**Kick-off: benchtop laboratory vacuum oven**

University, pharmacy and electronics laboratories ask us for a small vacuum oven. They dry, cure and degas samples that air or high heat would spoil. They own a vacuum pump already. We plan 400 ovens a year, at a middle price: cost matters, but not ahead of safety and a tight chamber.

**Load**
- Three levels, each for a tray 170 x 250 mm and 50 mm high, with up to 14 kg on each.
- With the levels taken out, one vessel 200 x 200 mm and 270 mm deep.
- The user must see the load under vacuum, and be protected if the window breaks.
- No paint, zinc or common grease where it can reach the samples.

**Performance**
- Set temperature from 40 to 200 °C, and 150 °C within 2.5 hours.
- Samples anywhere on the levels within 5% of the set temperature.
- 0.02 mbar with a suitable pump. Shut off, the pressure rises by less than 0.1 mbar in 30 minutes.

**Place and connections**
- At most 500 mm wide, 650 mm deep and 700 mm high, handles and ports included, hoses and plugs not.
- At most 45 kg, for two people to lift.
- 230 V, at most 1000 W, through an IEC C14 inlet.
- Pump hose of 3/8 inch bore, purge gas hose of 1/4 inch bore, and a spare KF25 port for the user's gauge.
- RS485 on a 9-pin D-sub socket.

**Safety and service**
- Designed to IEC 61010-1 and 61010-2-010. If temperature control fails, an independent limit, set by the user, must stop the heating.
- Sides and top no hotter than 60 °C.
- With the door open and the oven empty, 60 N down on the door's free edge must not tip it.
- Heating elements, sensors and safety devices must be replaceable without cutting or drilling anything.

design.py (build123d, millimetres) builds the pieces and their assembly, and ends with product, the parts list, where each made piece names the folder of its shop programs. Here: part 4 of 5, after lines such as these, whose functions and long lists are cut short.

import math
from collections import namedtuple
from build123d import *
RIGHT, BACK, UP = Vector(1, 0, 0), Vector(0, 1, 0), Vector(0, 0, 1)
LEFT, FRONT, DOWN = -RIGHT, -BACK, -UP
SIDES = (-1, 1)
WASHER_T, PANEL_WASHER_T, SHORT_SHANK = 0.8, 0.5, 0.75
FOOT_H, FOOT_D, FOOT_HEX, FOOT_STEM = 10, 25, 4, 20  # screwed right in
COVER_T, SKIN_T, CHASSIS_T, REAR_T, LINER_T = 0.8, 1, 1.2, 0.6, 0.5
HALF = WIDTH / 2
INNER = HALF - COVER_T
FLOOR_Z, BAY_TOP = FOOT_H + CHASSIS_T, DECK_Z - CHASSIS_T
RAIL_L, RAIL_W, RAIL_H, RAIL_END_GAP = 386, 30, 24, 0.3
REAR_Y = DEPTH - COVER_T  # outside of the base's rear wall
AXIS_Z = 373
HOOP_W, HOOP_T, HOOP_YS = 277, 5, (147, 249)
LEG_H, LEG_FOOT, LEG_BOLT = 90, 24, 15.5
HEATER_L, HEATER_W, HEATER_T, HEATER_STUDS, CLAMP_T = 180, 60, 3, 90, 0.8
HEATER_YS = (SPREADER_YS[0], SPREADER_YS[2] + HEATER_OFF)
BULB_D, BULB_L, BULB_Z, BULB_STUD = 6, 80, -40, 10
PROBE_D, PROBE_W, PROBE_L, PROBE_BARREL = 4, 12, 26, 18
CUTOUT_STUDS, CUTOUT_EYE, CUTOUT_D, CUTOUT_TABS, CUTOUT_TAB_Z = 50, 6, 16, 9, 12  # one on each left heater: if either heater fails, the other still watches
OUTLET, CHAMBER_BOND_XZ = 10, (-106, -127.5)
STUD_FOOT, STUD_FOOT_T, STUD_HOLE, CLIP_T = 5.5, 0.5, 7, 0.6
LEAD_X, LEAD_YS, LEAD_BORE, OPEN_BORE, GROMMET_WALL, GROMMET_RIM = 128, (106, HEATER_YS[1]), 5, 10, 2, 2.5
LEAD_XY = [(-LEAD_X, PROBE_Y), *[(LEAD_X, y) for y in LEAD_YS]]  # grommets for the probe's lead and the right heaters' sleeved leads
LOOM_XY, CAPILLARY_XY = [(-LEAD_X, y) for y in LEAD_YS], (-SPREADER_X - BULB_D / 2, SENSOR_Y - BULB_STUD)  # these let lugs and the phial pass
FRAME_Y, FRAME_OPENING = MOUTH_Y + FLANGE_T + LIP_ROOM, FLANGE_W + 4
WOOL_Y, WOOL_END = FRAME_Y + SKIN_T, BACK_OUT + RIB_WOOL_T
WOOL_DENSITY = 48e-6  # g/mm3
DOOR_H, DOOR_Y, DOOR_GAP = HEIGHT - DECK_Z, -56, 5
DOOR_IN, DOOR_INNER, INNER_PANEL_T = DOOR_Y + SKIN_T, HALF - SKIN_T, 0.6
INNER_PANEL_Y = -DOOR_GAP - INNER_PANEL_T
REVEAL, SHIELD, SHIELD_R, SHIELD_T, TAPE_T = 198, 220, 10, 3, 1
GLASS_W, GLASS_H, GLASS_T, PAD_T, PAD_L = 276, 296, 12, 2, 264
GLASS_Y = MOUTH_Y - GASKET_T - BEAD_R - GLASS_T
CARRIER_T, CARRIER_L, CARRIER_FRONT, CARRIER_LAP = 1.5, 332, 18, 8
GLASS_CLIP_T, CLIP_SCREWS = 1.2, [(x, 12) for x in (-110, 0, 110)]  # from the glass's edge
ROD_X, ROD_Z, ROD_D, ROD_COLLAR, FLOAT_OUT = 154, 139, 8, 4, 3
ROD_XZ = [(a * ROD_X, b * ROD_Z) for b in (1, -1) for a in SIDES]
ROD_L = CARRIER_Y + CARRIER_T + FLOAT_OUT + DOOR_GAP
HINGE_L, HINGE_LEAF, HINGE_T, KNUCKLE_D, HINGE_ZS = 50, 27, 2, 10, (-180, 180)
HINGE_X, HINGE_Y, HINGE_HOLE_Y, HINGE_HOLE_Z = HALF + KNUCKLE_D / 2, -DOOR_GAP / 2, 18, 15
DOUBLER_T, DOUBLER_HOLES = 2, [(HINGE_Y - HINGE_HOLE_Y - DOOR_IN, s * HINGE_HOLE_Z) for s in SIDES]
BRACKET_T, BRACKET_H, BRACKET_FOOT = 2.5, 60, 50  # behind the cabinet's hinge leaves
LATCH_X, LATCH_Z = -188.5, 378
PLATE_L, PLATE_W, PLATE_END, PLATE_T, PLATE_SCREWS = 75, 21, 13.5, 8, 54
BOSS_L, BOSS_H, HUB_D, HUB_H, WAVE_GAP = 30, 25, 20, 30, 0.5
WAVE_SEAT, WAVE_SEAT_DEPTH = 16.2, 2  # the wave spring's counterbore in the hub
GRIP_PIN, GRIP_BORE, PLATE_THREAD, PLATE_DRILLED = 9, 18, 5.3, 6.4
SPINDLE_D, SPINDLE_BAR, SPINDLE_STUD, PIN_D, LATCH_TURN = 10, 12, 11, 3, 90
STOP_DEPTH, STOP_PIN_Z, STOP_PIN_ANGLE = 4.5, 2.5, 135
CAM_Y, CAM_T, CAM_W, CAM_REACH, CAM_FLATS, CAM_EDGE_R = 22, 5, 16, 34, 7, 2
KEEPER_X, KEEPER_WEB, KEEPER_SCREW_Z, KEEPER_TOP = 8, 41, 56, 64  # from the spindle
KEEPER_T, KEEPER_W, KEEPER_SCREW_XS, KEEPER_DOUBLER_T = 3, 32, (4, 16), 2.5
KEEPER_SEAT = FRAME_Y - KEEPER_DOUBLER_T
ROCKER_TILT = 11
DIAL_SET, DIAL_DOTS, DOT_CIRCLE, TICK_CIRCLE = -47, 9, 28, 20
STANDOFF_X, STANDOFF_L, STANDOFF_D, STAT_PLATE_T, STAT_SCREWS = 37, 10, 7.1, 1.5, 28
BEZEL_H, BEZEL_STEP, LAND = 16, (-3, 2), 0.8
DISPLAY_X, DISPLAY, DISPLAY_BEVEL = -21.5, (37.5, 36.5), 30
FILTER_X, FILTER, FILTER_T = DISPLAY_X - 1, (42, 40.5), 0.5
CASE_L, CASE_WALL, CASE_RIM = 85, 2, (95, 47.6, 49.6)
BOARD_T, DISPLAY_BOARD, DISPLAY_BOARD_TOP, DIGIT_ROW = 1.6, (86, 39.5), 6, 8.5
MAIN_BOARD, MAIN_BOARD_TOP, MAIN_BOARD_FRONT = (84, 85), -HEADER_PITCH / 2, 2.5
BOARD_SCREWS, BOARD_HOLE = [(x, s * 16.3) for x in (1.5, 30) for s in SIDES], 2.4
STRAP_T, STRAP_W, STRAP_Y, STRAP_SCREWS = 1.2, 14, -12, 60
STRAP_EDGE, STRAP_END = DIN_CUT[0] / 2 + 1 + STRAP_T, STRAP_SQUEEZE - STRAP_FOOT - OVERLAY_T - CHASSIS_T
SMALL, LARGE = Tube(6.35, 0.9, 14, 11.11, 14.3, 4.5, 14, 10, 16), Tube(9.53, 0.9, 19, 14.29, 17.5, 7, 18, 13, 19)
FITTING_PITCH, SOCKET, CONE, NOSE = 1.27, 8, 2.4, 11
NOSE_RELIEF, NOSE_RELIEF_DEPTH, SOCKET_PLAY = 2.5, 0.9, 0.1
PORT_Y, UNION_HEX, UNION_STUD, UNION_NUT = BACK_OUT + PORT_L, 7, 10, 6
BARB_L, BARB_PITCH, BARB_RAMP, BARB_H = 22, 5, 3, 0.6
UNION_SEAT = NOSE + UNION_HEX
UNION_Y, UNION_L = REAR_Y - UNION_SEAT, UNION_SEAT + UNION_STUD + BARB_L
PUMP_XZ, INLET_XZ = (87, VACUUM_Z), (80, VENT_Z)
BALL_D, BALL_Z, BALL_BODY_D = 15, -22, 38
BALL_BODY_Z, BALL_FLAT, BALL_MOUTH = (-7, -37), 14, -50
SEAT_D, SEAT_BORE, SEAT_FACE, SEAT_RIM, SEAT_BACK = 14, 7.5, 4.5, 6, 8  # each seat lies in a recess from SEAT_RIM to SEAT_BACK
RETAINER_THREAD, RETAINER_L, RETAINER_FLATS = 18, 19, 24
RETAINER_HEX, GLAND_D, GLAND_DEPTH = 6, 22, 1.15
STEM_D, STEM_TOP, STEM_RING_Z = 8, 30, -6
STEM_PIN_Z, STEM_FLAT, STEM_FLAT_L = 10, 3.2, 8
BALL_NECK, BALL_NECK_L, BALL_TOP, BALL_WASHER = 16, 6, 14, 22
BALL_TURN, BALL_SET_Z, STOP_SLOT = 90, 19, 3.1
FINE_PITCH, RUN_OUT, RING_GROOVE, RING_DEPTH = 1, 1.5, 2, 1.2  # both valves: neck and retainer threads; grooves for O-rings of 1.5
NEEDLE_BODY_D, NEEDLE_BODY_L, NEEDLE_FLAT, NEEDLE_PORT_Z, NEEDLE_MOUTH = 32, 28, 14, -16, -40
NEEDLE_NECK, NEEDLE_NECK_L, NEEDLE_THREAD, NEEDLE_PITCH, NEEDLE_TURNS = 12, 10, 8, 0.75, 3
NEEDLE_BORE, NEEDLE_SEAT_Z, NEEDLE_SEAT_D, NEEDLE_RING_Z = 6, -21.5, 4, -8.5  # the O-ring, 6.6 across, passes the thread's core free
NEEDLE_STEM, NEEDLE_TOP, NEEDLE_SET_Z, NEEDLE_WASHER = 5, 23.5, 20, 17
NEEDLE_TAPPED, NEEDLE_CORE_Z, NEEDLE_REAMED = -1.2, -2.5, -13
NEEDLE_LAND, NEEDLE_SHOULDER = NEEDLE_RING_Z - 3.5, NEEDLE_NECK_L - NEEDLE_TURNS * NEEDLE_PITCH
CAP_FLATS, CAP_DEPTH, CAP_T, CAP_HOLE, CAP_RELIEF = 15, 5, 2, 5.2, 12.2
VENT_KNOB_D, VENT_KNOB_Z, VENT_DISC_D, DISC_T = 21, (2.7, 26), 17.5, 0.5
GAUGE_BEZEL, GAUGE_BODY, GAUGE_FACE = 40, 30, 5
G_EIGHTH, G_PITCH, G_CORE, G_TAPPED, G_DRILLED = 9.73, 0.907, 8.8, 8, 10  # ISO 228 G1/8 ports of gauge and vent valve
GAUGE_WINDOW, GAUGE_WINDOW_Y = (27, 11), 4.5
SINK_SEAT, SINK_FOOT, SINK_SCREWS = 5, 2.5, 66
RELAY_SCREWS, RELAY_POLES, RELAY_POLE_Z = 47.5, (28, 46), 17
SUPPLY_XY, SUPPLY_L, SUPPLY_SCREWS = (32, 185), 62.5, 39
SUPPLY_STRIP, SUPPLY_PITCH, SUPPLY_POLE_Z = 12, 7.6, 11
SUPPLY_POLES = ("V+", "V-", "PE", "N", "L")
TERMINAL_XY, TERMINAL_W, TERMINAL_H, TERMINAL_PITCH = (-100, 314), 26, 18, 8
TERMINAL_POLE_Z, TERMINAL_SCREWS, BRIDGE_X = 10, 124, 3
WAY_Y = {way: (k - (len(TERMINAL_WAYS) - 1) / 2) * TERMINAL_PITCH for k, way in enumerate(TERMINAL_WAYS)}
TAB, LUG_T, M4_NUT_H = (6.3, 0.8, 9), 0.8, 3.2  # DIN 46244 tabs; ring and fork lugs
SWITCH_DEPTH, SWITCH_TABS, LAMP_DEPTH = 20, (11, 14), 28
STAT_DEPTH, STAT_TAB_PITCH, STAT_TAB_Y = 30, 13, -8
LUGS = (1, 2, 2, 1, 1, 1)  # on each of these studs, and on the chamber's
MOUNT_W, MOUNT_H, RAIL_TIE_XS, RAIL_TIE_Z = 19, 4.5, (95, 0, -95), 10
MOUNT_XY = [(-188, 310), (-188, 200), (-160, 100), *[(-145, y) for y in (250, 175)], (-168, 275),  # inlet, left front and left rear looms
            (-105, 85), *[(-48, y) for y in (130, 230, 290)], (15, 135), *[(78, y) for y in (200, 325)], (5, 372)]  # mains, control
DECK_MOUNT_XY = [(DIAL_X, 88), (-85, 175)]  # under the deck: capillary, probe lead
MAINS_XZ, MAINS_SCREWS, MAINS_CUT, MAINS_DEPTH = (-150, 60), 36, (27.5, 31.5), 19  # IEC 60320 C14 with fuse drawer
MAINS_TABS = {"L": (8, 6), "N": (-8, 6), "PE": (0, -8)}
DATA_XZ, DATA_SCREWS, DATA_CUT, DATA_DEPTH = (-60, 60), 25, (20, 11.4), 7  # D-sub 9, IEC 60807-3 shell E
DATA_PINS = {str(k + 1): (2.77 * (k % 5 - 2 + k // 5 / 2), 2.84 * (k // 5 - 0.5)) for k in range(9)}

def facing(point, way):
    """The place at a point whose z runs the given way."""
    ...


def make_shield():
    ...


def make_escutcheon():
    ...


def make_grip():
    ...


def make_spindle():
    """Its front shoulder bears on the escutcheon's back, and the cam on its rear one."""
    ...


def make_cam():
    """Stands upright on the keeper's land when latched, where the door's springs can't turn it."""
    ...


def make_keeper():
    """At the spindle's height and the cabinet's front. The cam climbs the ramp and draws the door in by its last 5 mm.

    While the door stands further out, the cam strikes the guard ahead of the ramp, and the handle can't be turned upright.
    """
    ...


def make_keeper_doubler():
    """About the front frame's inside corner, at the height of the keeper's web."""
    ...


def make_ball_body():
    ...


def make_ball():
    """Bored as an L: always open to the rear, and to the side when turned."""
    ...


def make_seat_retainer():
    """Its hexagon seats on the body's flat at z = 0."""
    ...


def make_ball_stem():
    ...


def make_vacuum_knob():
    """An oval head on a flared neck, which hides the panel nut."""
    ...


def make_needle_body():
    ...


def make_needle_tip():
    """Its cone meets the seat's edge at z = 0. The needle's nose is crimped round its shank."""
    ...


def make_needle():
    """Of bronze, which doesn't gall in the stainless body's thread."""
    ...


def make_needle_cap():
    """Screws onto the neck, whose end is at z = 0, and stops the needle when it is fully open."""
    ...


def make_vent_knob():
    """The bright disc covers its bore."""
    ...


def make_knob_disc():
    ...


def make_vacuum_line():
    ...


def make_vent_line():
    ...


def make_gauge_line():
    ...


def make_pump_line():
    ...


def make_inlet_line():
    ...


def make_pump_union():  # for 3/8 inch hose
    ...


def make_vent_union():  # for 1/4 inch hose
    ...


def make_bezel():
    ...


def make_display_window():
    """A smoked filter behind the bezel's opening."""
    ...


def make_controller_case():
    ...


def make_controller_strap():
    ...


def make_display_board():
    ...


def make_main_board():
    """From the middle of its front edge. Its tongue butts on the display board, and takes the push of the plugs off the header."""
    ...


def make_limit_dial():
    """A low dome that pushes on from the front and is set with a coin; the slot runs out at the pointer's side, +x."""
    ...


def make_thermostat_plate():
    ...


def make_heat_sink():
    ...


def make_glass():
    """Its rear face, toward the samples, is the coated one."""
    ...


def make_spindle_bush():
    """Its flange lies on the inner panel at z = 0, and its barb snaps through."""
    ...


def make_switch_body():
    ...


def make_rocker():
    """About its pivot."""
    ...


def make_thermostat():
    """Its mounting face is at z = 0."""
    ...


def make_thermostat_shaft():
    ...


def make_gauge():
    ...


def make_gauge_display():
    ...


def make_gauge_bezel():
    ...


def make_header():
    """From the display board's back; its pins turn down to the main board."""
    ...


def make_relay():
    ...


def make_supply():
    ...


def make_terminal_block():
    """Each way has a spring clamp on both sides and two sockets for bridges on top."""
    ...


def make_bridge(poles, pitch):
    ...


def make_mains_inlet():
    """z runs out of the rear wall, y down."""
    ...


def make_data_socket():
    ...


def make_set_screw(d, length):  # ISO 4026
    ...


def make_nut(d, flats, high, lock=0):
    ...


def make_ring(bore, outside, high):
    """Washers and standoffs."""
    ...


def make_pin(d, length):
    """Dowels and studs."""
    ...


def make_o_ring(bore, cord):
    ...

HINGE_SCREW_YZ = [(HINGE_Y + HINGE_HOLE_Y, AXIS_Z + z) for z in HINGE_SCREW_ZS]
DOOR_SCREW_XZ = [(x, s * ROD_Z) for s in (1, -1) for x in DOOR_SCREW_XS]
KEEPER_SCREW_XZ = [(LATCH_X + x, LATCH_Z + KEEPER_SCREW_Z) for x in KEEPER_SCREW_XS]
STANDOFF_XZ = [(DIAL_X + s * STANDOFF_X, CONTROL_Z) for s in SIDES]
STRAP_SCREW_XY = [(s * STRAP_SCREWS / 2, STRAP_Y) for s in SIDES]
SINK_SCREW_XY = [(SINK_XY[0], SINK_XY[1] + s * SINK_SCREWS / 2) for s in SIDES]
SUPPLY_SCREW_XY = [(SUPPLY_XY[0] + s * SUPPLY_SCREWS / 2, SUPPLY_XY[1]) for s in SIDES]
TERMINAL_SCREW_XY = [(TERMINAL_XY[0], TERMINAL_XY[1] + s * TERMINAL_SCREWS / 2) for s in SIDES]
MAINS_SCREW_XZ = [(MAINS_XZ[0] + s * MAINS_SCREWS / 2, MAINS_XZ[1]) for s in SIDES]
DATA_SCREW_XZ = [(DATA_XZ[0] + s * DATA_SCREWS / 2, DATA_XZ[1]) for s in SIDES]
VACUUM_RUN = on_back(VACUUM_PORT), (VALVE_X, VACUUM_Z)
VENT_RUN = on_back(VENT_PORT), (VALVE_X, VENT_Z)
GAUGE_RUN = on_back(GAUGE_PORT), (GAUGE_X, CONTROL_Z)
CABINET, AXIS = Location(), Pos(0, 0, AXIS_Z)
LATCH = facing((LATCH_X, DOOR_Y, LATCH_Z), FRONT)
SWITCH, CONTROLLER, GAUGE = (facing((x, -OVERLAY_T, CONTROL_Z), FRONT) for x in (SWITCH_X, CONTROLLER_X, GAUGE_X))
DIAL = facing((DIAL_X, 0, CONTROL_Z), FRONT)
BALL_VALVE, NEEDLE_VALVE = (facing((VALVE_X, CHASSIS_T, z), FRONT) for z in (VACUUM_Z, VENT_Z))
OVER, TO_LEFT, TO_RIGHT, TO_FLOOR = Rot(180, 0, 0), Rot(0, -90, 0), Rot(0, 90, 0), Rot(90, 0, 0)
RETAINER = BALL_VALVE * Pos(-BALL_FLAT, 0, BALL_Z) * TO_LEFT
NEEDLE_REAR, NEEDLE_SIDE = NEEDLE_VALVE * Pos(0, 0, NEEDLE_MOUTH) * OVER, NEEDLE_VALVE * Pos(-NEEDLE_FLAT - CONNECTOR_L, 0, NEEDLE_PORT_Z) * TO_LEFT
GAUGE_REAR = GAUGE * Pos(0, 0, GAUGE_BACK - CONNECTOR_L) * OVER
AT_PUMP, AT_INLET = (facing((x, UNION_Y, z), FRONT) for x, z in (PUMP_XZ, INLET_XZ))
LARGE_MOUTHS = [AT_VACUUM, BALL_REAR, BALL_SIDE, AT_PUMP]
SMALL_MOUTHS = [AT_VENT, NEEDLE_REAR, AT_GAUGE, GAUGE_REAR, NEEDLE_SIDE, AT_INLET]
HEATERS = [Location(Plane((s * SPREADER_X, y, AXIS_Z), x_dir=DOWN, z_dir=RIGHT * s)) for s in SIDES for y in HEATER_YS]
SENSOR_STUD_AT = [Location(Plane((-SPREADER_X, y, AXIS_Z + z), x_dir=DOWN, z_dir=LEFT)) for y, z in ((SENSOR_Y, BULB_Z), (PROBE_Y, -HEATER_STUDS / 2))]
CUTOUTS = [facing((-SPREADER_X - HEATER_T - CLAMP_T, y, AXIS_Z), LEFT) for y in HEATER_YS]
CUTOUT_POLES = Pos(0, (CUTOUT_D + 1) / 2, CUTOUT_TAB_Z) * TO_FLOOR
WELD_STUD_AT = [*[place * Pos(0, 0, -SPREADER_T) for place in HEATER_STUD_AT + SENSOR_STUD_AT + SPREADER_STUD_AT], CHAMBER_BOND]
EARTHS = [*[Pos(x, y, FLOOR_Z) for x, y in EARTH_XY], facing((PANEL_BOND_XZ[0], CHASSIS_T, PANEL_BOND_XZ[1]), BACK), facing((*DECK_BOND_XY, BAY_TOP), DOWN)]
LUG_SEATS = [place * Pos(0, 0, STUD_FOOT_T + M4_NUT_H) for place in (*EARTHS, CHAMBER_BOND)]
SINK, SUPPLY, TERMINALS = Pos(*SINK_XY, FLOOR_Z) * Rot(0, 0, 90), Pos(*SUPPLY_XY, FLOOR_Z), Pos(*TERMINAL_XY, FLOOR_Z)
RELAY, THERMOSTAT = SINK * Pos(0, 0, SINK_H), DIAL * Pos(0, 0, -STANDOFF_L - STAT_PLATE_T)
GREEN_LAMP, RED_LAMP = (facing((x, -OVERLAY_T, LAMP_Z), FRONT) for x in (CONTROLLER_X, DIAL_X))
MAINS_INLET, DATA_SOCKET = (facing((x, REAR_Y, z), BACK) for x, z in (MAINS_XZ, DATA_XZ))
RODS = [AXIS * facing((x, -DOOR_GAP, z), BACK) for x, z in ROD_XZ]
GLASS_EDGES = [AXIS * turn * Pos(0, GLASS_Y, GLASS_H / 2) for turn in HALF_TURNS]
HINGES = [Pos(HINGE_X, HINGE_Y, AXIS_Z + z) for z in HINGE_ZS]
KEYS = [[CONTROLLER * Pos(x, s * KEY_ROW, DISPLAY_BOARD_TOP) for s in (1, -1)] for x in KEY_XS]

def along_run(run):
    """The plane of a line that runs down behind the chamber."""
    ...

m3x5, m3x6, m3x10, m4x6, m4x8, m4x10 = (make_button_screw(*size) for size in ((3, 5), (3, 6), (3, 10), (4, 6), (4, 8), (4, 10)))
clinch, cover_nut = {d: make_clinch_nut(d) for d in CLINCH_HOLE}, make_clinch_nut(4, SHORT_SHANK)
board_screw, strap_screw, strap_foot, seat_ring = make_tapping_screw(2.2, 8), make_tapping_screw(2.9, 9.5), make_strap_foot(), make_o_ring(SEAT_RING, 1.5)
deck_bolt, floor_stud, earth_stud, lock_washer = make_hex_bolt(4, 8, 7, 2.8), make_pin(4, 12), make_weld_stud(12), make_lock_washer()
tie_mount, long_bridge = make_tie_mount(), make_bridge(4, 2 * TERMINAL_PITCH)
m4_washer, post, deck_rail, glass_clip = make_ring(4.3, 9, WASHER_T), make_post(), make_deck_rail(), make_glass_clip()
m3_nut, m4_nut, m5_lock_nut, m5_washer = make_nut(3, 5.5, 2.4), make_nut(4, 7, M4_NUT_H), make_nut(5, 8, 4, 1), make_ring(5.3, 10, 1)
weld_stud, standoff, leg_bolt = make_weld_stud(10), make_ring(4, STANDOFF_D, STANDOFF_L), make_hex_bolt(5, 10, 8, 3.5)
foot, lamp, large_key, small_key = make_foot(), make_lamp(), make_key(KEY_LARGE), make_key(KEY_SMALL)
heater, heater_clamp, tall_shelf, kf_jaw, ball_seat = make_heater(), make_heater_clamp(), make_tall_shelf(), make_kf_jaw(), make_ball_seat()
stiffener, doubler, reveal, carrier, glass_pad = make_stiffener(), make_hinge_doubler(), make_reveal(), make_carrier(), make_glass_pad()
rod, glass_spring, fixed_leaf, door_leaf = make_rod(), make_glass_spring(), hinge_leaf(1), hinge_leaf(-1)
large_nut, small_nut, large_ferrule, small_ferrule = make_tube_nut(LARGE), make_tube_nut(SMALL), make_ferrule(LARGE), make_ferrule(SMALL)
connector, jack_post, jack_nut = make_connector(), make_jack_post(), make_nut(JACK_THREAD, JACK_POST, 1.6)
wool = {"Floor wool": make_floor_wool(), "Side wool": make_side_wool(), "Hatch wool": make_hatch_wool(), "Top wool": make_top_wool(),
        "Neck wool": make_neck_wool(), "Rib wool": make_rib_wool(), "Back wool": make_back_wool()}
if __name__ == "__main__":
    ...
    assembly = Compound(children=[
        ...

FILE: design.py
        AXIS * facing((0, DOOR_IN + TAPE_T, 0), BACK) * make_shield(),  # Shield-1
        *[AXIS * facing((x, -DOOR_GAP, z), BACK) * m4x6 for x, z in DOOR_SCREW_XZ],  # Door screw
        *[AXIS * facing((x, INNER_PANEL_Y - SKIN_T, z), FRONT) * clinch[4] for x, z in DOOR_SCREW_XZ],  # Door nut
        *[AXIS * facing((x, INNER_PANEL_Y - SKIN_T, z), FRONT) * clinch[5] for x, z in ROD_XZ],  # Rod nut
        *[place * rod for place in RODS],  # Rod
        *[place * Pos(0, 0, ROD_COLLAR) * glass_spring for place in RODS],  # Glass spring
        *[place * Pos(0, 0, ROD_L) * m5_washer for place in RODS],  # Stop washer
        *[place * Pos(0, 0, ROD_L + 1) * m5_lock_nut for place in RODS],  # Stop nut
        AXIS * Pos(0, GLASS_Y) * make_glass(),  # Glass-1
        *[place * carrier for place in GLASS_EDGES],  # Carrier
        *[place * glass_pad for place in GLASS_EDGES],  # Glass pad
        *[place * glass_clip for place in GLASS_EDGES],  # Glass clip
        *[place * facing((x, GLASS_CLIP_T - PAD_T, z), BACK) * m4x6 for place in GLASS_EDGES for x, z in CLIP_SCREWS],  # Clip screw
        *[place * facing((x, -CARRIER_T - PAD_T, z), FRONT) * clinch[4] for place in GLASS_EDGES for x, z in CLIP_SCREWS],  # Clip nut
        *[place * fixed_leaf for place in HINGES],  # Fixed leaf
        *[place * door_leaf for place in HINGES],  # Door leaf
        *[facing((HALF + HINGE_T, y, z), RIGHT) * m4x10 for y, z in HINGE_SCREW_YZ],  # Hinge screw
        *[facing((INNER - SKIN_T - BRACKET_T, y, z), LEFT) * clinch[4] for y, z in HINGE_SCREW_YZ],  # Hinge nut
        *[facing((HALF + HINGE_T, y - 2 * HINGE_HOLE_Y, z), RIGHT) * m4x8 for y, z in HINGE_SCREW_YZ],  # Leaf screw
        *[facing((DOOR_INNER - DOUBLER_T, y - 2 * HINGE_HOLE_Y, z), LEFT) * clinch[4] for y, z in HINGE_SCREW_YZ],  # Leaf nut

        LATCH * make_escutcheon(),  # Escutcheon-1
        *[LATCH * Pos(0, s * PLATE_SCREWS / 2, -SKIN_T - DOUBLER_T) * OVER * lock_washer for s in SIDES],  # Escutcheon washer
        *[LATCH * Pos(0, s * PLATE_SCREWS / 2, -SKIN_T - DOUBLER_T - WASHER_T) * OVER * m4x8 for s in SIDES],  # Escutcheon screw
        LATCH * make_spindle(),  # Spindle-1
        LATCH * Rot(0, 0, STOP_PIN_ANGLE) * Pos(-4, 0, STOP_PIN_Z) * TO_RIGHT * make_pin(PIN_D, 12),  # Latch stop pin-1
        LATCH * Pos(0, 0, HUB_H - WAVE_SEAT_DEPTH) * make_ring(11.5, 15.5, WAVE_SEAT_DEPTH + WAVE_GAP),  # Wave washer-1
        facing((LATCH_X, -DOOR_GAP, LATCH_Z), BACK) * make_spindle_bush(),  # Spindle bush-1
        LATCH * Pos(0, 0, HUB_H + WAVE_GAP) * make_grip(),  # Grip-1
        LATCH * Pos(-9, 0, HUB_H + WAVE_GAP + GRIP_PIN) * TO_RIGHT * make_pin(PIN_D, 18),  # Grip pin-1
        facing((LATCH_X, CAM_Y, LATCH_Z), BACK) * make_cam(),  # Cam-1
        facing((LATCH_X, CAM_Y + CAM_T, LATCH_Z), BACK) * make_ring(6.4, 12, 1.6),  # Cam washer-1
        facing((LATCH_X, CAM_Y + CAM_T + 1.6, LATCH_Z), BACK) * make_nut(6, 10, 5.2, 1.8),  # Cam nut-1
        Pos(LATCH_X + KEEPER_X, 0, LATCH_Z) * make_keeper(),  # Keeper-1
        Pos(SKIN_T - INNER, FRAME_Y, LATCH_Z + KEEPER_WEB) * make_keeper_doubler(),  # Keeper doubler-1
        *[facing((x, KEEPER_SEAT - KEEPER_T, z), FRONT) * m4x10 for x, z in KEEPER_SCREW_XZ],  # Keeper screw
        *[facing((x, WOOL_Y, z), BACK) * clinch[4] for x, z in KEEPER_SCREW_XZ],  # Keeper nut

        BALL_VALVE * make_ball_body(),  # Ball body-1
        BALL_VALVE * Pos(0, 0, BALL_Z) * make_ball(),  # Ball-1

        *[BALL_VALVE * Pos(0, 0, BALL_Z) * turn * ball_seat for turn in (TO_RIGHT, TO_LEFT)],  # Ball seat
        *[BALL_VALVE * Pos(s * (GLAND_DEPTH / 2 - SEAT_BACK), 0, BALL_Z) * TO_LEFT * seat_ring for s in SIDES],  # Seat O-ring
        RETAINER * make_seat_retainer(),  # Seat retainer-1
        RETAINER * Pos(0, 0, -GLAND_DEPTH / 2) * make_o_ring(RETAINER_THREAD, 1.5),  # Retainer O-ring-1
        BALL_VALVE * make_ball_stem(),  # Ball stem-1
        BALL_VALVE * Pos(0, 0, STEM_RING_Z) * make_o_ring(5.5, 1.5),  # Stem O-ring-1
        BALL_VALVE * Pos(-3.4, 0, STEM_PIN_Z) * TO_RIGHT * make_pin(PIN_D, 10),  # Stem pin-1
        BALL_VALVE * Pos(0, 0, CHASSIS_T) * make_ring(BALL_NECK + 0.2, BALL_WASHER, PANEL_WASHER_T),  # Ball valve washer-1
        BALL_VALVE * Pos(0, 0, CHASSIS_T + PANEL_WASHER_T) * make_nut(BALL_NECK, 19, 3),  # Ball valve nut-1
        BALL_VALVE * make_vacuum_knob(),  # Vacuum knob-1
        BALL_VALVE * Pos(0, -STEM_FLAT - 10, BALL_SET_Z) * TO_FLOOR * make_set_screw(4, 10),  # Vacuum knob screw-1
        NEEDLE_VALVE * make_needle_body(),  # Needle body-1
        NEEDLE_VALVE * make_needle(),  # Needle-1
        NEEDLE_VALVE * Pos(0, 0, NEEDLE_SEAT_Z) * make_needle_tip(),  # Needle tip-1
        NEEDLE_SIDE * connector,  # Vent connector-1
        NEEDLE_VALVE * Pos(0, 0, NEEDLE_RING_Z) * make_o_ring(3.5, 1.5),  # Needle O-ring-1
        NEEDLE_VALVE * Pos(0, 0, NEEDLE_NECK_L) * make_needle_cap(),  # Needle cap-1
        NEEDLE_VALVE * Pos(0, 0, CHASSIS_T) * make_ring(NEEDLE_NECK + 0.2, NEEDLE_WASHER, PANEL_WASHER_T),  # Needle valve washer-1
        NEEDLE_VALVE * Pos(0, 0, CHASSIS_T + PANEL_WASHER_T) * make_nut(NEEDLE_NECK, 15, 3),  # Needle valve nut-1
        NEEDLE_VALVE * make_vent_knob(),  # Vent knob-1
        NEEDLE_VALVE * Pos(0, 0, VENT_KNOB_Z[1] - DISC_T) * make_knob_disc(),  # Knob disc-1
        NEEDLE_VALVE * Pos(0, -10, NEEDLE_SET_Z) * TO_FLOOR * make_set_screw(3, 8),  # Vent knob screw-1
        along_run(VACUUM_RUN) * make_vacuum_line(),  # Vacuum line-1
        along_run(VENT_RUN) * make_vent_line(),  # Vent line-1
        along_run(GAUGE_RUN) * make_gauge_line(),  # Gauge line-1
        Pos(PUMP_XZ[0], 0, PUMP_XZ[1]) * make_pump_line(),  # Pump line-1
        Pos(INLET_XZ[0], 0, INLET_XZ[1]) * make_inlet_line(),  # Inlet line-1
        *[place * large_nut for place in LARGE_MOUTHS],  # Large tube nut
        *[place * large_ferrule for place in LARGE_MOUTHS],  # Large ferrule
        *[place * small_nut for place in SMALL_MOUTHS],  # Small tube nut
        *[place * small_ferrule for place in SMALL_MOUTHS],  # Small ferrule
        AT_PUMP * make_pump_union(),  # Pump union-1
        AT_INLET * make_vent_union(),  # Vent union-1
        AT_PUMP * Pos(0, 0, -UNION_SEAT - CHASSIS_T) * OVER * make_nut(LARGE.thread, LARGE.union, UNION_NUT),  # Pump union nut-1
        AT_INLET * Pos(0, 0, -UNION_SEAT - CHASSIS_T) * OVER * make_nut(SMALL.thread, SMALL.union, UNION_NUT),  # Vent union nut-1

        SWITCH * make_switch_body(),  # Switch body-1
        SWITCH * Pos(0, 0, -1) * Rot(ROCKER_TILT, 0, 0) * make_rocker(),  # Rocker-1
        GREEN_LAMP * lamp,  # Green lamp-1
        RED_LAMP * lamp,  # Red lamp-1
        CONTROLLER * make_bezel(),  # Bezel-1
        CONTROLLER * Pos(FILTER_X, 0, BEZEL_H - CASE_WALL - FILTER_T) * make_display_window(),  # Display window-1
        CONTROLLER * make_controller_case(),  # Controller case-1
        CONTROLLER * Pos(0, STRAP_Y) * make_controller_strap(),  # Controller strap-1
        *[CONTROLLER * Pos(s * (STRAP_EDGE - STRAP_T / 2), STRAP_Y, STRAP_END) * strap_foot for s in SIDES],  # Strap foot
        *[CONTROLLER * Pos(x, y, -CASE_L - STRAP_T) * OVER * strap_screw for x, y in STRAP_SCREW_XY],  # Strap screw
        CONTROLLER * Pos(0, 0, DISPLAY_BOARD_TOP - BOARD_T) * make_display_board(),  # Display board-1
        *[CONTROLLER * Pos(x, y, DISPLAY_BOARD_TOP - BOARD_T) * OVER * board_screw for x, y in BOARD_SCREWS],  # Board screw
        CONTROLLER * Pos(0, MAIN_BOARD_TOP - BOARD_T, MAIN_BOARD_FRONT) * Rot(-90, 0, 0) * make_main_board(),  # Main board-1
        CONTROLLER * Pos(DISPLAY_X, 0, DISPLAY_BOARD_TOP - BOARD_T) * make_header(),  # Board header-1
        *[place * large_key for place in KEYS[0]],  # Red key
        KEYS[1][1] * small_key,  # Blue key-1
        *[place * small_key for place in (KEYS[1][0], *KEYS[2])],  # Black key
        DIAL * Rot(0, 0, DIAL_SET) * make_limit_dial(),  # Limit dial-1
        DIAL * Rot(0, 0, DIAL_SET) * make_thermostat_shaft(),  # Thermostat shaft-1
        THERMOSTAT * make_thermostat(),  # Thermostat-1
        THERMOSTAT * make_thermostat_plate(),  # Thermostat plate-1
        *[DIAL * Pos(s * STAT_SCREWS / 2, 0, -STANDOFF_L) * m4x6 for s in SIDES],  # Thermostat screw
        *[facing((x, 0, z), BACK) * standoff for x, z in STANDOFF_XZ],  # Standoff
        *[facing((x, STANDOFF_L + STAT_PLATE_T, z), BACK) * m4x8 for x, z in STANDOFF_XZ],  # Standoff screw
        GAUGE * make_gauge(),  # Gauge-1
        GAUGE * Pos(0, GAUGE_WINDOW_Y, GAUGE_FACE) * make_gauge_display(),  # Gauge display-1
        GAUGE * make_gauge_bezel(),  # Gauge bezel-1
        GAUGE_REAR * connector,  # Gauge connector-1

        SINK * make_heat_sink(),  # Heat sink-1
        *[Pos(x, y, FLOOR_Z + SINK_FOOT) * m4_nut for x, y in SINK_SCREW_XY],  # Floor nut
        RELAY * make_relay(),  # Relay-1
        *[RELAY * Pos(0, s * RELAY_SCREWS / 2, 3) * m4x8 for s in SIDES],  # Relay screw
        SUPPLY * make_supply(),  # Power supply-1
        *[facing((x, y, FOOT_H), DOWN) * m3x5 for x, y in SUPPLY_SCREW_XY],  # Supply screw
        TERMINALS * make_terminal_block(),  # Terminal block-1
        TERMINALS * Pos(BRIDGE_X, WAY_Y["L2"], TERMINAL_H) * make_bridge(3, TERMINAL_PITCH),  # Short bridge-1
        *[TERMINALS * Pos(s * BRIDGE_X, WAY_Y[way] + TERMINAL_PITCH, TERMINAL_H) * long_bridge for s, way in zip(SIDES, ("H2", "N2"))],  # Long bridge
        *[Pos(x, y, FLOOR_Z + 5) * m4_nut for x, y in TERMINAL_SCREW_XY],  # Floor nut
        *[Pos(x, y, FOOT_H) * floor_stud for x, y in SINK_SCREW_XY + TERMINAL_SCREW_XY],  # Floor stud
        *[Pos(x, y, FLOOR_Z) * tie_mount for x, y in MOUNT_XY],  # Tie mount
        *[facing((x, y, BAY_TOP), DOWN) * tie_mount for x, y in DECK_MOUNT_XY],  # Tie mount
        *[place * earth_stud for place in EARTHS],  # Earth stud
        *[place * Pos(0, 0, -M4_NUT_H) * m4_nut for place in LUG_SEATS],  # Earth nut
        *[place * Pos(0, 0, lugs * LUG_T) * lock_washer for place, lugs in zip(LUG_SEATS, LUGS)],  # Lug washer
        *[place * Pos(0, 0, lugs * LUG_T + WASHER_T) * m4_nut for place, lugs in zip(LUG_SEATS, LUGS)],  # Lug nut
        MAINS_INLET * make_mains_inlet(),  # Mains inlet-1
        DATA_SOCKET * make_data_socket(),  # Data socket-1
        *[facing((x, REAR_Y + 3, z), BACK) * m3x10 for x, z in MAINS_SCREW_XZ],  # Inlet screw
        *[facing((x, REAR_Y + 1, z), BACK) * jack_post for x, z in DATA_SCREW_XZ],  # Jack post
        *[facing((x, REAR_Y - CHASSIS_T, z), FRONT) * Rot(0, 0, 30) * jack_nut for x, z in DATA_SCREW_XZ],  # Jack nut
        *[facing((x, REAR_Y - CHASSIS_T, z), FRONT) * Rot(0, 0, 30) * m3_nut for x, z in MAINS_SCREW_XZ],  # Socket nut
    ])

    def copies(name, *numbers):
        """Names of copies: all up to one number, or from a first to a last."""
        first, last = (1, *numbers)[-2:]
        return [f"{name}-{k}" for k in range(first, last + 1)]

    def spot(place, x=0, y=0, z=0):
        return list((place * Pos(x, y, z)).position)

    def thread(male, d, pitch, start, end):
        """start and end are points, or heights on the z axis."""
        start, end = ([0, 0, v] if isinstance(v, (int, float)) else v for v in (start, end))
        return {"male": male, "d": d, "pitch": pitch, "from": start, "to": end}

    def nose(tube, mouth=0, way=1):
        return thread(True, tube.thread, FITTING_PITCH, mouth, mouth - way * (NOSE - NOSE_RELIEF))

    def bulkhead(tube):
        return thread(True, tube.thread, FITTING_PITCH, BARB_L - UNION_L, -UNION_SEAT - 2 * FITTING_PITCH)

    def made(material, finish, *names, **more):
        return {name: {"folder": name.lower().replace(" ", "_"), "material": material, "finish": finish, **more} for name in names}

    def standard(size, *names, **more):
        return {name: {"bought": size, **more} for name in names}

    def unit(name, sold_as, material, finish, grams, *threads):
        return {name: {"bought": sold_as, "material": material, "finish": finish, "grams": grams, **({"threads": threads} if threads else {})}}

    def joined(kind, names, to):
        return [[name, to, kind] for name in names]

    def put(names, way=None, travel=30, **more):
        names = [names] if isinstance(names, str) else names
        return {"put": names, **({"from": list(way), "travel": travel} if way else {}), **more}

    def group(name, *steps):
        return {"group": name, "steps": list(steps)}

    def line_group(name, size, first, ways):
        """A line with the nut and ferrule of each end."""
        ends = [put(f"{size} {piece}-{first + k}", way) for k, way in enumerate(ways) for piece in ("tube nut", "ferrule")]
        return group(name.lower(), put(f"{name}-1"), *ends)

    def lugs_locked(k, way):
        return [put(f"Lug {piece}-{k}", way) for piece in ("washer", "nut")]

    def poles(on, by, out, pins, **more):
        """A harness's end whose wires land at named points."""
        return {"on": on, "by": by, "at": sum(map(Vector, pins.values()), Vector()) / len(pins), "out": out, "pins": pins, **more}

    def tabs(on, place, pins):
        """Flat tabs that stand under a place."""
        return poles(on, "spade 6.3", -place.z_axis.direction, {name: spot(place, x, y, -1) for name, (x, y) in pins.items()}, row=place.x_axis.direction)

    def ways(side, *names, **more):
        pins = {name: spot(TERMINALS, side.X * TERMINAL_W / 2, WAY_Y[name], TERMINAL_POLE_Z) for name in names}
        return poles("Terminal block-1", "ferrule", side, pins, **more)

    def supply(*names):
        pins = {name: spot(SUPPLY, -SUPPLY_L / 2 - SUPPLY_STRIP, (SUPPLY_POLES.index(name) - 2) * SUPPLY_PITCH, SUPPLY_POLE_Z) for name in names}
        return poles("Power supply-1", "ferrule", LEFT, pins)

    def relay(side, *names):
        pins = {name: spot(RELAY, s * RELAY_POLES[0] / 2, -side.X * RELAY_POLES[1] / 2, RELAY_POLE_Z) for name, s in zip(names, SIDES)}
        return poles("Relay-1", "fork M4", side, pins, row=UP)

    def switch(row):
        return tabs("Switch body-1", SWITCH * Pos(0, row * SWITCH_TABS[1] / 2, -SWITCH_DEPTH), {name: (s * SWITCH_TABS[0] / 2, 0) for name, s in zip("NL", SIDES)})

    def thermostat(*names):
        pins = {name: ((("NC", "C", "NO").index(name) - 1) * STAT_TAB_PITCH, 0) for name in names}
        return tabs("Thermostat-1", THERMOSTAT * Pos(0, STAT_TAB_Y, -STAT_DEPTH), pins)

    def lamp_leads(on, place, *names):
        return poles(on, "lead", BACK, {name: spot(place, 1.5 if name == "L" else -1.5, 0, -LAMP_DEPTH) for name in names})

    def heater_leads(k):
        place = HEATERS[k - 1]
        return poles(f"Heater outlet-{k}", "lead", place.x_axis.direction, {name: spot(place, HEATER_L / 2 + OUTLET, 1.5 * s, OUTLET / 2) for name, s in zip("LN", SIDES)})

    def heater_wires(k):
        return [["L_HEAT", f"block.H{k}", "heater.L", HOT_RED, HEATER_AMPS], ["N", f"block.N{k}", "heater.N", HOT_BLUE, HEATER_AMPS]]

    def cutout_tabs(k):
        return tabs(f"Thermal cutout-{k}", CUTOUTS[k - 1] * CUTOUT_POLES, {name: (s * CUTOUT_TABS / 2, 0) for name, s in zip("12", SIDES)})

    def gather(k):
        return {"gather": {"at": [*LOOM_XY[k], 215], "along": DOWN}}

    def cutout_run(k):
        return ["cutout", 150, [-LEAD_X - 5, HEATER_YS[k], 280], "gather"]

    def heater_harness(name, k, holds, *via):
        return {"name": f"{name} heater leads", "after": "Earth nut-6", "ends": {"heater": heater_leads(k), "block": ways(LEFT, f"H{k}", f"N{k}", **ON_BASE)},
                "holds": holds, "runs": [{"via": ["heater", *via, "block"], **SLEEVED}], "wires": heater_wires(k)}

    def lug(k, out, layer=0, **more):
        seat = LUG_SEATS[k - 1]
        on = f"Earth stud-{k}" if k <= len(EARTHS) else f"Weld stud-{len(WELD_STUD_AT)}"
        return {"on": on, "by": "ring M4", "at": spot(seat, z=layer * LUG_T), "out": out, "row": seat.z_axis.direction, **more}

    def tie(k, along, d, **more):
        """On a mount, round a bundle of diameter d."""
        return {f"t{k}": {"tie": f"Tie mount-{k}", "at": [*MOUNT_XY[k - 1], FLOOR_Z + MOUNT_H + d / 2], "along": along, **more}}

    def grommet(k):
        return {"grommet": {"by": f"Lead grommet-{k}", "at": [*LEAD_XY[k - 1], BAY_TOP], "along": DOWN, "after": "@chamber"}}

    def rail_ties(s):
        """Along the front (s = -1) or rear flange of the rear deck rail."""
        y, z = HOOP_YS[1] - LEG_BOLT + s * (RAIL_W + LEAD_BORE + 0.4) / 2, BAY_TOP - RAIL_H + 2
        return {f"r{k}": {"tie": "Deck rail-2", "at": [x, y, z], "along": LEFT, "after": "Leg bolt-4"} for k, x in enumerate(RAIL_TIE_XS, 1)}

    CAPILLARY_MOUNT, PROBE_MOUNT = DECK_MOUNTS = copies("Tie mount", len(MOUNT_XY) + 1, len(MOUNT_XY) + len(DECK_MOUNT_XY))
    SLEEVED, ON_BASE, LOAD, HEATER_AMPS = {"cover": "white sleeve"}, {"after": "@hot box"}, 3.5, 0.87
    BROWN, BLUE, RED, EARTH = (f"0.75 mm2 {colour}" for colour in ("brown", "blue", "red", "green-yellow"))
    # The wires into the hot box are nickel in mica and glass braid, for 450 C, with glass sleeving and nickel-plated steel lugs.
    HOT_BROWN, HOT_BLUE, HOT_RED, HOT_EARTH, LAMP_LEAD = *[f"{wire} mica glass" for wire in (BROWN, BLUE, RED, EARTH)], "0.5 mm2 black"

    # 230 V, 3.6 A, from the inlet and its T5A fuse through the two-pole switch (inlet loom):
    #   heaters, 4 x 200 W: limit thermostat (mains loom), two cut-outs at 390 C in series (left looms), solid-state relay (relay leads),
    #     then the bridged ways of the terminal block and each heater's own leads; those of the left heaters lie in the left looms
    #   green lamp, 0.3 W: across the heaters (mains loom)
    #   red lamp, 0.3 W: on the thermostat's changeover contact (trip lamp lead)
    #   power supply, 0.1 A: straight after the switch (mains loom)
    # 24 V, 0.15 A of the power supply's 0.6, through the main board's fuse (control loom):
    #   gauge, 40 mA, and the relay's input, 15 mA, from J1; the type K probe into J2 (probe lead); Modbus from J3 to the D-sub
    # Earth: from the inlet to a stud of its own (earth lead). Chamber, deck, panel and power supply are bonded to two more studs
    #   in the base, and the right side, cover, rear cover and port plate by the serrated washers under their screws.
    # All ties are releasable, and at most 4 wide, so that leads and capillary can be changed without cutting.
    harnesses = [
        {"name": "Earth lead", "after": "@control panel",
         "ends": {"inlet": tabs("Mains inlet-1", MAINS_INLET * Pos(0, 0, -MAINS_DEPTH), {"PE": MAINS_TABS["PE"]}), "stud": lug(1, FRONT)},
         "runs": [["inlet", 90, "stud"]],
         "wires": [["PE", "inlet.PE", "stud.1", "1 mm2 green-yellow"]]},
        {"name": "Inlet loom", "after": "@control panel",
         "ends": {"inlet": tabs("Mains inlet-1", MAINS_INLET * Pos(0, 0, -MAINS_DEPTH), {name: MAINS_TABS[name] for name in "LN"}), "switch": switch(1)},
         "holds": {**tie(1, FRONT, 5.2), **tie(2, FRONT, 5.2), **tie(3, FRONT, 5.2)},
         "runs": [{"via": ["inlet", 105, "t1", 111, "t2", 110, "t3", 115, "switch"], "cover": "twisted"}],
         "wires": [["L_IN", "inlet.L", "switch.L", "1 mm2 brown", 3.6], ["N_IN", "inlet.N", "switch.N", "1 mm2 blue", 3.6]]},
        {"name": "Mains loom", "after": "@control panel",
         "ends": {"switch": switch(-1), "panel": lug(4, DOWN), "green": lamp_leads("Green lamp-1", GREEN_LAMP, "L", "N"), "red": lamp_leads("Red lamp-1", RED_LAMP, "N"),
                  "limit": thermostat("C", "NC"), "supply": supply("L", "N", "PE"), "live": ways(RIGHT, "L1", "L2", "L3", "LIMIT"),
                  "neutral": ways(RIGHT, "N1", "N2", "N3", "H4", "N4"), "to panel": lug(3, FRONT), "to supply": lug(3, FRONT + RIGHT, 1)},
         "holds": {**tie(7, RIGHT, 5), **tie(8, BACK, 7.2), **tie(9, BACK, 8.8), **tie(10, BACK, 6.8)},
         "runs": [["switch", 130, "t7", 82, "t8", 101, "t9", 61, "t10", 52, "to panel"], ["t10", 60, "to supply"],
                  ["panel", 110, "t7"], ["green", 125, "t8"], ["red", 125, "t8"], ["limit", 115, "t8"],
                  ["supply", 60, "t9"], ["t9", 62, "live"], ["t10", 75, "neutral"]],
         "wires": [["L", "switch.L", "live.L1", BROWN, 3.6], ["N", "switch.N", "neutral.N1", BLUE, 3.6],
                   ["L", "live.L2", "supply.L", BROWN, 0.1], ["N", "neutral.N2", "supply.N", BLUE, 0.1],
                   ["L", "live.L3", "limit.C", BROWN, LOAD], ["L_LIMIT", "limit.NC", "live.LIMIT", BROWN, LOAD],
                   ["L_HEAT", "neutral.H4", "green.L", LAMP_LEAD], ["N", "neutral.N4", "green.N", LAMP_LEAD], ["N", "neutral.N3", "red.N", LAMP_LEAD],
                   ["PE", "to panel.1", "panel.1", EARTH], ["PE", "to supply.1", "supply.PE", EARTH]]},
        {"name": "Trip lamp lead", "after": "@control panel",
         "ends": {"limit": thermostat("NO"), "red": lamp_leads("Red lamp-1", RED_LAMP, "L")},
         "runs": [["limit", 80, "red"]],
         "wires": [["L_TRIP", "limit.NO", "red.L", LAMP_LEAD]]},
        {"name": "Relay leads", "after": "@control panel",
         "ends": {"block": ways(RIGHT, "SAFE", "H1"), "relay": relay(LEFT, "1", "2")},
         "runs": [["block", 90, [-48, 296, 42], "relay"]],
         "wires": [["L_SAFE", "block.SAFE", "relay.1", BROWN, LOAD], ["L_HEAT", "relay.2", "block.H1", RED, LOAD]]},
        {"name": "Left front loom", "after": "Earth nut-6",
         "ends": {"heater": heater_leads(1), "cutout": cutout_tabs(1), "chamber": lug(6, LEFT), "deck": lug(5, BACK, **ON_BASE),
                  "to chamber": lug(2, FRONT, **ON_BASE), "to deck": lug(2, FRONT + LEFT, 1, **ON_BASE),
                  "block": ways(LEFT, "LIMIT", "LINK", "H1", "N1", **ON_BASE)},
         "holds": {**tie(4, BACK, 7.5, **ON_BASE), **tie(5, BACK, 7, **ON_BASE), **gather(0)},
         "runs": [{"via": ["heater", 62, "gather", 235, [*LOOM_XY[0], BAY_TOP - 5], "t5", 77, "t4"], **SLEEVED}, cutout_run(0), ["chamber", 65, "gather"],
                  ["deck", 170, "t4"], ["t4", 70, "block"], ["t4", 51, "to chamber"], ["t4", 60, "to deck"]],
         "wires": [["L_LIMIT", "block.LIMIT", "cutout.1", HOT_BROWN, LOAD], ["L_LINK", "cutout.2", "block.LINK", HOT_BROWN, LOAD], *heater_wires(1),
                   ["PE", "to chamber.1", "chamber.1", HOT_EARTH], ["PE", "to deck.1", "deck.1", EARTH]]},
        {"name": "Left rear loom", "after": "Earth nut-6",
         "ends": {"heater": heater_leads(2), "cutout": cutout_tabs(2), "block": ways(LEFT, "SAFE", "H2", "N2", **ON_BASE), "link": ways(RIGHT, "LINK", **ON_BASE)},
         "holds": {**tie(6, BACK, 6.5, **ON_BASE), **gather(1)},
         "runs": [{"via": ["heater", 62, "gather", 270, [*LOOM_XY[1], BAY_TOP - 5], [-165, 235, 55], "t6"], **SLEEVED}, cutout_run(1),
                  ["t6", 80, "block"], ["t6", 145, spot(TERMINALS, 0, WAY_Y["LINK"], 2.5 * TERMINAL_H), "link"]],
         "wires": [["L_LINK", "link.LINK", "cutout.1", HOT_BROWN, LOAD], ["L_SAFE", "cutout.2", "block.SAFE", HOT_BROWN, LOAD], *heater_wires(2)]},
        heater_harness("Right front", 3, grommet(2) | rail_ties(-1), 120, "grommet", 170, [LEAD_X, HOOP_YS[0], BAY_TOP - 2 * RAIL_H], "r1", 96, "r2", 96, "r3", 235),
        heater_harness("Right rear", 4, grommet(3) | rail_ties(1), 120, "grommet", 92, "r1", 96, "r2", 96, "r3", 220),
        # The probe's own lead, in no loom: its bare end goes down through the deck, and is screwed into the plug in the bay
        {"name": "Probe lead", "after": "Earth nut-6",
         "ends": {"probe": {"on": "Probe-1", "by": "lead", "at": spot(SENSOR_STUD_AT[1], PROBE_L, 0, (CLIP_T + PROBE_D) / 2), "out": DOWN},
                  "sensor": {"board": "Main board-1", "ref": "J2", "fitted_in_place": True, **ON_BASE}},
         "holds": {"tie": {"tie": PROBE_MOUNT, "at": [*DECK_MOUNT_XY[1], BAY_TOP - MOUNT_H - 1.5], "along": RIGHT, **ON_BASE}},
         "runs": [["probe", 220, [*LEAD_XY[0], BAY_TOP], "tie", 145, [DECK_MOUNT_XY[1][0], HOOP_YS[0] - LEG_BOLT, BAY_TOP - 2 * RAIL_H], "sensor"]],
         "cables": [{"kind": "2x0.22 glass braid type K thermocouple cable", "d": 2.4, "from": "sensor", "to": "probe",
                     "cores": [["TC+", "1", "1", "green", 3e-6], ["TC-", "2", "2", "white", 3e-6]]}]},
        {"name": "Limit capillary", "after": "Limit phial-1",
         "ends": {"phial": {"on": "Limit phial-1", "by": "lead", "at": [*CAPILLARY_XY, AXIS_Z + BULB_Z - BULB_L / 2], "out": DOWN},
                  "limit": {"on": "Thermostat-1", "by": "lead", "at": spot(THERMOSTAT, 0, 10, -STAT_DEPTH), "out": BACK}},
         "holds": {"tie": {"tie": CAPILLARY_MOUNT, "at": [*DECK_MOUNT_XY[0], BAY_TOP - MOUNT_H - 1], "along": RIGHT},
                   "rail": {"tie": "Deck rail-1", "at": [RAIL_TIE_XS[2], HOOP_YS[0] - LEG_BOLT + RAIL_W / 2 + 1, BAY_TOP - RAIL_H + 2], "along": RIGHT}},
         "runs": [["phial", 180, [*CAPILLARY_XY, BAY_TOP], "rail", 140, [-45, HOOP_YS[0] - LEG_BOLT, BAY_TOP - 2 * RAIL_H], "tie", 110, "limit"]],
         "cables": [{"kind": "stainless capillary tube 1.5x0.5", "d": 1.5, "from": "phial", "to": "limit"}]},
        {"name": "Control loom", "after": "@control panel",
         "ends": {"power": {"board": "Main board-1", "ref": "J1"}, "bus": {"board": "Main board-1", "ref": "J3"},
                  "supply": supply("V+", "V-"), "relay": relay(RIGHT, "4", "3"),
                  "gauge": {"on": "Gauge-1", "by": "lead", "at": spot(GAUGE, -10, -10, GAUGE_FACE - GAUGE_BODY), "out": BACK},
                  "socket": poles("Data socket-1", "solder", FRONT, {pin: spot(DATA_SOCKET, *DATA_PINS[pin], -DATA_DEPTH) for pin in "159"})},  # Modbus two-wire pins
         "holds": {"fork": {"at": [-45, 135, 75], "along": RIGHT + DOWN}, **tie(11, RIGHT, 7.5), **tie(12, BACK, 5.5), **tie(13, BACK, 4), **tie(14, LEFT, 4)},
         "runs": [["power", 58, "fork"], ["bus", 75, "fork"], ["fork", 80, "supply"], ["fork", 90, "t11", 102, "t12", 126, "t13", 98, "t14", 105, "socket"],
                  ["t11", 160, "gauge"], ["t12", 102, "relay"]],
         "wires": [["+24V_IN", "supply.V+", "power.1", "AWG22 red", 0.15], ["GND", "supply.V-", "power.2", "AWG22 black", 0.15],
                   ["+24V", "power.5", "relay.3", "AWG22 orange", 0.015], ["RELAY", "power.6", "relay.4", "AWG22 violet", 0.015]],
         "cables": [{"kind": "2x0.14 cable", "d": 3.2, "from": "power", "to": "gauge", "cores": [["+24V", "3", "1", "brown", 0.04], ["GND", "4", "2", "blue", 0.04]]},
                    {"kind": "3x0.14 screened cable", "d": 4, "from": "bus", "to": "socket",
                     "cores": [["D1", "1", "5", "yellow"], ["D0", "2", "9", "brown"], ["GND", "3", "1", "grey"]]}]},
    ]

    GREY, BLACK, BRIGHT = "#a5a4a1 paint", "black plastic", "stainless steel"
    STEEL, GALVANISED, SS304, SS316 = "steel DC01", "galvanised steel DX51D", "stainless steel 304", "stainless steel 316"
    HINGE_UNIT = "stainless butt hinge 50 x 54 x 2"
    HEATER_UNIT = "mica plate heater 180 x 60, 230 V 200 W, 450 C, nickel leads in mica and glass braid"
    SWITCH_UNIT = "lit rocker switch, two-pole, 250 V 16 A, 22 x 30"
    STAT_UNIT = "capillary limit thermostat 50 to 270 C with phial 6 x 80, changeover, 250 V 16 A"
    GAUGE_UNIT = "digital vacuum gauge 0 to -101 kPa, 24 V 1 W, with panel adapter"
    SHELF_NAMES = ["Low shelf-1", *copies("Tall shelf", 2)]
    BRIDGE_NAMES = ["Short bridge-1", *copies("Long bridge", 2)]
    KEY_NAMES = [*copies("Red key", 2), "Blue key-1", *copies("Black key", 3)]

    product = {
        "name": "Benchtop laboratory vacuum oven, 16 L",
        "yearly": 400,
        "pieces": {
            **made(STEEL, GREY, "Base", "Post", "Deck", "Deck rail", "Control panel", "Cover", "Right side", "Rear cover", "Port plate", "Front frame",
                   "Foot plate", "Side hook", "Door shell", "Stiffener", "Hinge doubler", "Latch doubler", "Keeper doubler", "Lower hinge bracket", "Upper hinge bracket"),
            **made(STEEL, "black paint", "Inner panel", "Reveal"),
            **made(GALVANISED, "zinc steel", "Liner side", "Liner back", "Controller strap", "Thermostat plate"),
            **made("PC", "#2f2e2c plastic", "Overlay"),
            **made(SS304, BRIGHT, "Chamber half", "Chamber back", "Chamber flange", "Hoop quarter", "Rear bar", "Leg", "KF stub", "Heater clamp", "Carrier", "Glass clip",
                   "Glass spring", "Keeper", "Spindle", "Rod", "Vacuum line", "Vent line", "Gauge line", "Pump line", "Inlet line"),
            **made(SS304, BRIGHT, "Phial clip", flexible=True),
            **made(SS304, BRIGHT, "Large port", threads=[nose(LARGE)]),
            **made(SS304, BRIGHT, "Small port", threads=[nose(SMALL)]),
            **made(SS304, BRIGHT, "Pump union", threads=[nose(LARGE), bulkhead(LARGE)]),
            **made(SS304, BRIGHT, "Vent union", threads=[nose(SMALL), bulkhead(SMALL)]),
            **made("silicone", "black rubber", "Gasket", "Glass pad"),  # heat-stabilised, 70 Shore A
            **made("aluminium 5052-H32", "aluminium", "Low shelf", "Tall shelf", "Knob disc", "Liner top", "Side hatch", "Liner hatch"),
            **made("aluminium 1050-H14", "aluminium", "Heat spreader", "Front spreader"),
            **made("PC", "clear", "Shield"),
            **made("foam", "black rubber", "Shield tape"),
            **made("aluminium 6061-T6", "#3a3735 paint", "Escutcheon", "Grip"),
            **made("structural steel S355", "zinc steel", "Cam"),
            **made(SS316, BRIGHT, "Ball", "Ball stem"),
            **made(SS316, BRIGHT, "Ball body", threads=[nose(LARGE, BALL_MOUTH, -1), thread(True, BALL_NECK, FINE_PITCH, BALL_NECK_L, RUN_OUT),
                                                        thread(False, RETAINER_THREAD, FINE_PITCH, [-BALL_FLAT, 0, BALL_Z], [RUN_OUT - SEAT_RIM, 0, BALL_Z])]),
            **made(SS316, BRIGHT, "Seat retainer", threads=[nose(LARGE, RETAINER_L), thread(True, RETAINER_THREAD, FINE_PITCH, SEAT_RIM - BALL_FLAT, -2 * FINE_PITCH)]),
            **made("PTFE", "white plastic", "Ball seat"),
            **made(SS316, BRIGHT, "Needle body", threads=[nose(SMALL, NEEDLE_MOUTH, -1), thread(True, NEEDLE_NECK, FINE_PITCH, NEEDLE_NECK_L, RUN_OUT),
                                                          thread(False, NEEDLE_THREAD, NEEDLE_PITCH, NEEDLE_NECK_L, NEEDLE_TAPPED),
                                                          thread(False, G_EIGHTH, G_PITCH, [-NEEDLE_FLAT, 0, NEEDLE_PORT_Z], [G_TAPPED - NEEDLE_FLAT, 0, NEEDLE_PORT_Z])]),

            **made("phosphor bronze", "bronze", "Needle", threads=[thread(True, NEEDLE_THREAD, NEEDLE_PITCH, 0, NEEDLE_SHOULDER)]),
            **made("PCTFE", "white plastic", "Needle tip"),
            **made("brass C360", "brass", "Needle cap", threads=[thread(False, NEEDLE_NECK, FINE_PITCH, -CAP_DEPTH, -RUN_OUT)]),
            **made("acetal (POM)", BLACK, "Vacuum knob", "Limit dial"),
            **made("aluminium 6061-T6", "black paint", "Vent knob"),
            **made("PC-ABS V0", BLACK, "Bezel", "Controller case"),
            **made("PC", "#1c1216 plastic", "Display window"),
            **made("FR4", "green plastic", "Display board", "Main board"),
            **made("aluminium 6063-T6", "aluminium", "Heat sink"),

            **{name: {"bought": f"glass wool board 48 kg/m3, 450 C, die-cut ({name.lower()})", "material": "glass wool", "finish": "#d9c36a felt",
                      "grams": round(slab.volume * WOOL_DENSITY)} for name, slab in wool.items()},
            **unit("Foot", "rubber levelling foot 25 x 10 on stem M6 x 20", "rubber", "black rubber", 16, thread(True, 6, 1, FOOT_H, FOOT_H + FOOT_STEM)),
            **unit("Glass", "tempered glass pane 276 x 296 x 12, edges ground, hard heat-reflecting tin oxide coating on one face", "glass", "clear", 2450),
            **unit("Fixed leaf", HINGE_UNIT, SS304, BRIGHT, 38),
            **unit("Door leaf", HINGE_UNIT, SS304, BRIGHT, 26),
            **unit("Heater", HEATER_UNIT, SS304, BRIGHT, 125),
            **unit("Heater outlet", HEATER_UNIT, "ceramic steatite", "white ceramic", 5),
            **unit("Limit phial", STAT_UNIT, SS304, BRIGHT, 12),
            **unit("Thermal cutout", "ceramic thermal cut-out 390 C, manual reset, 250 V 10 A", "ceramic steatite", "white plastic", 8),
            **unit("Probe", "type K thermocouple probe on M4 lug, insulated junction, 400 C", SS304, BRIGHT, 3),
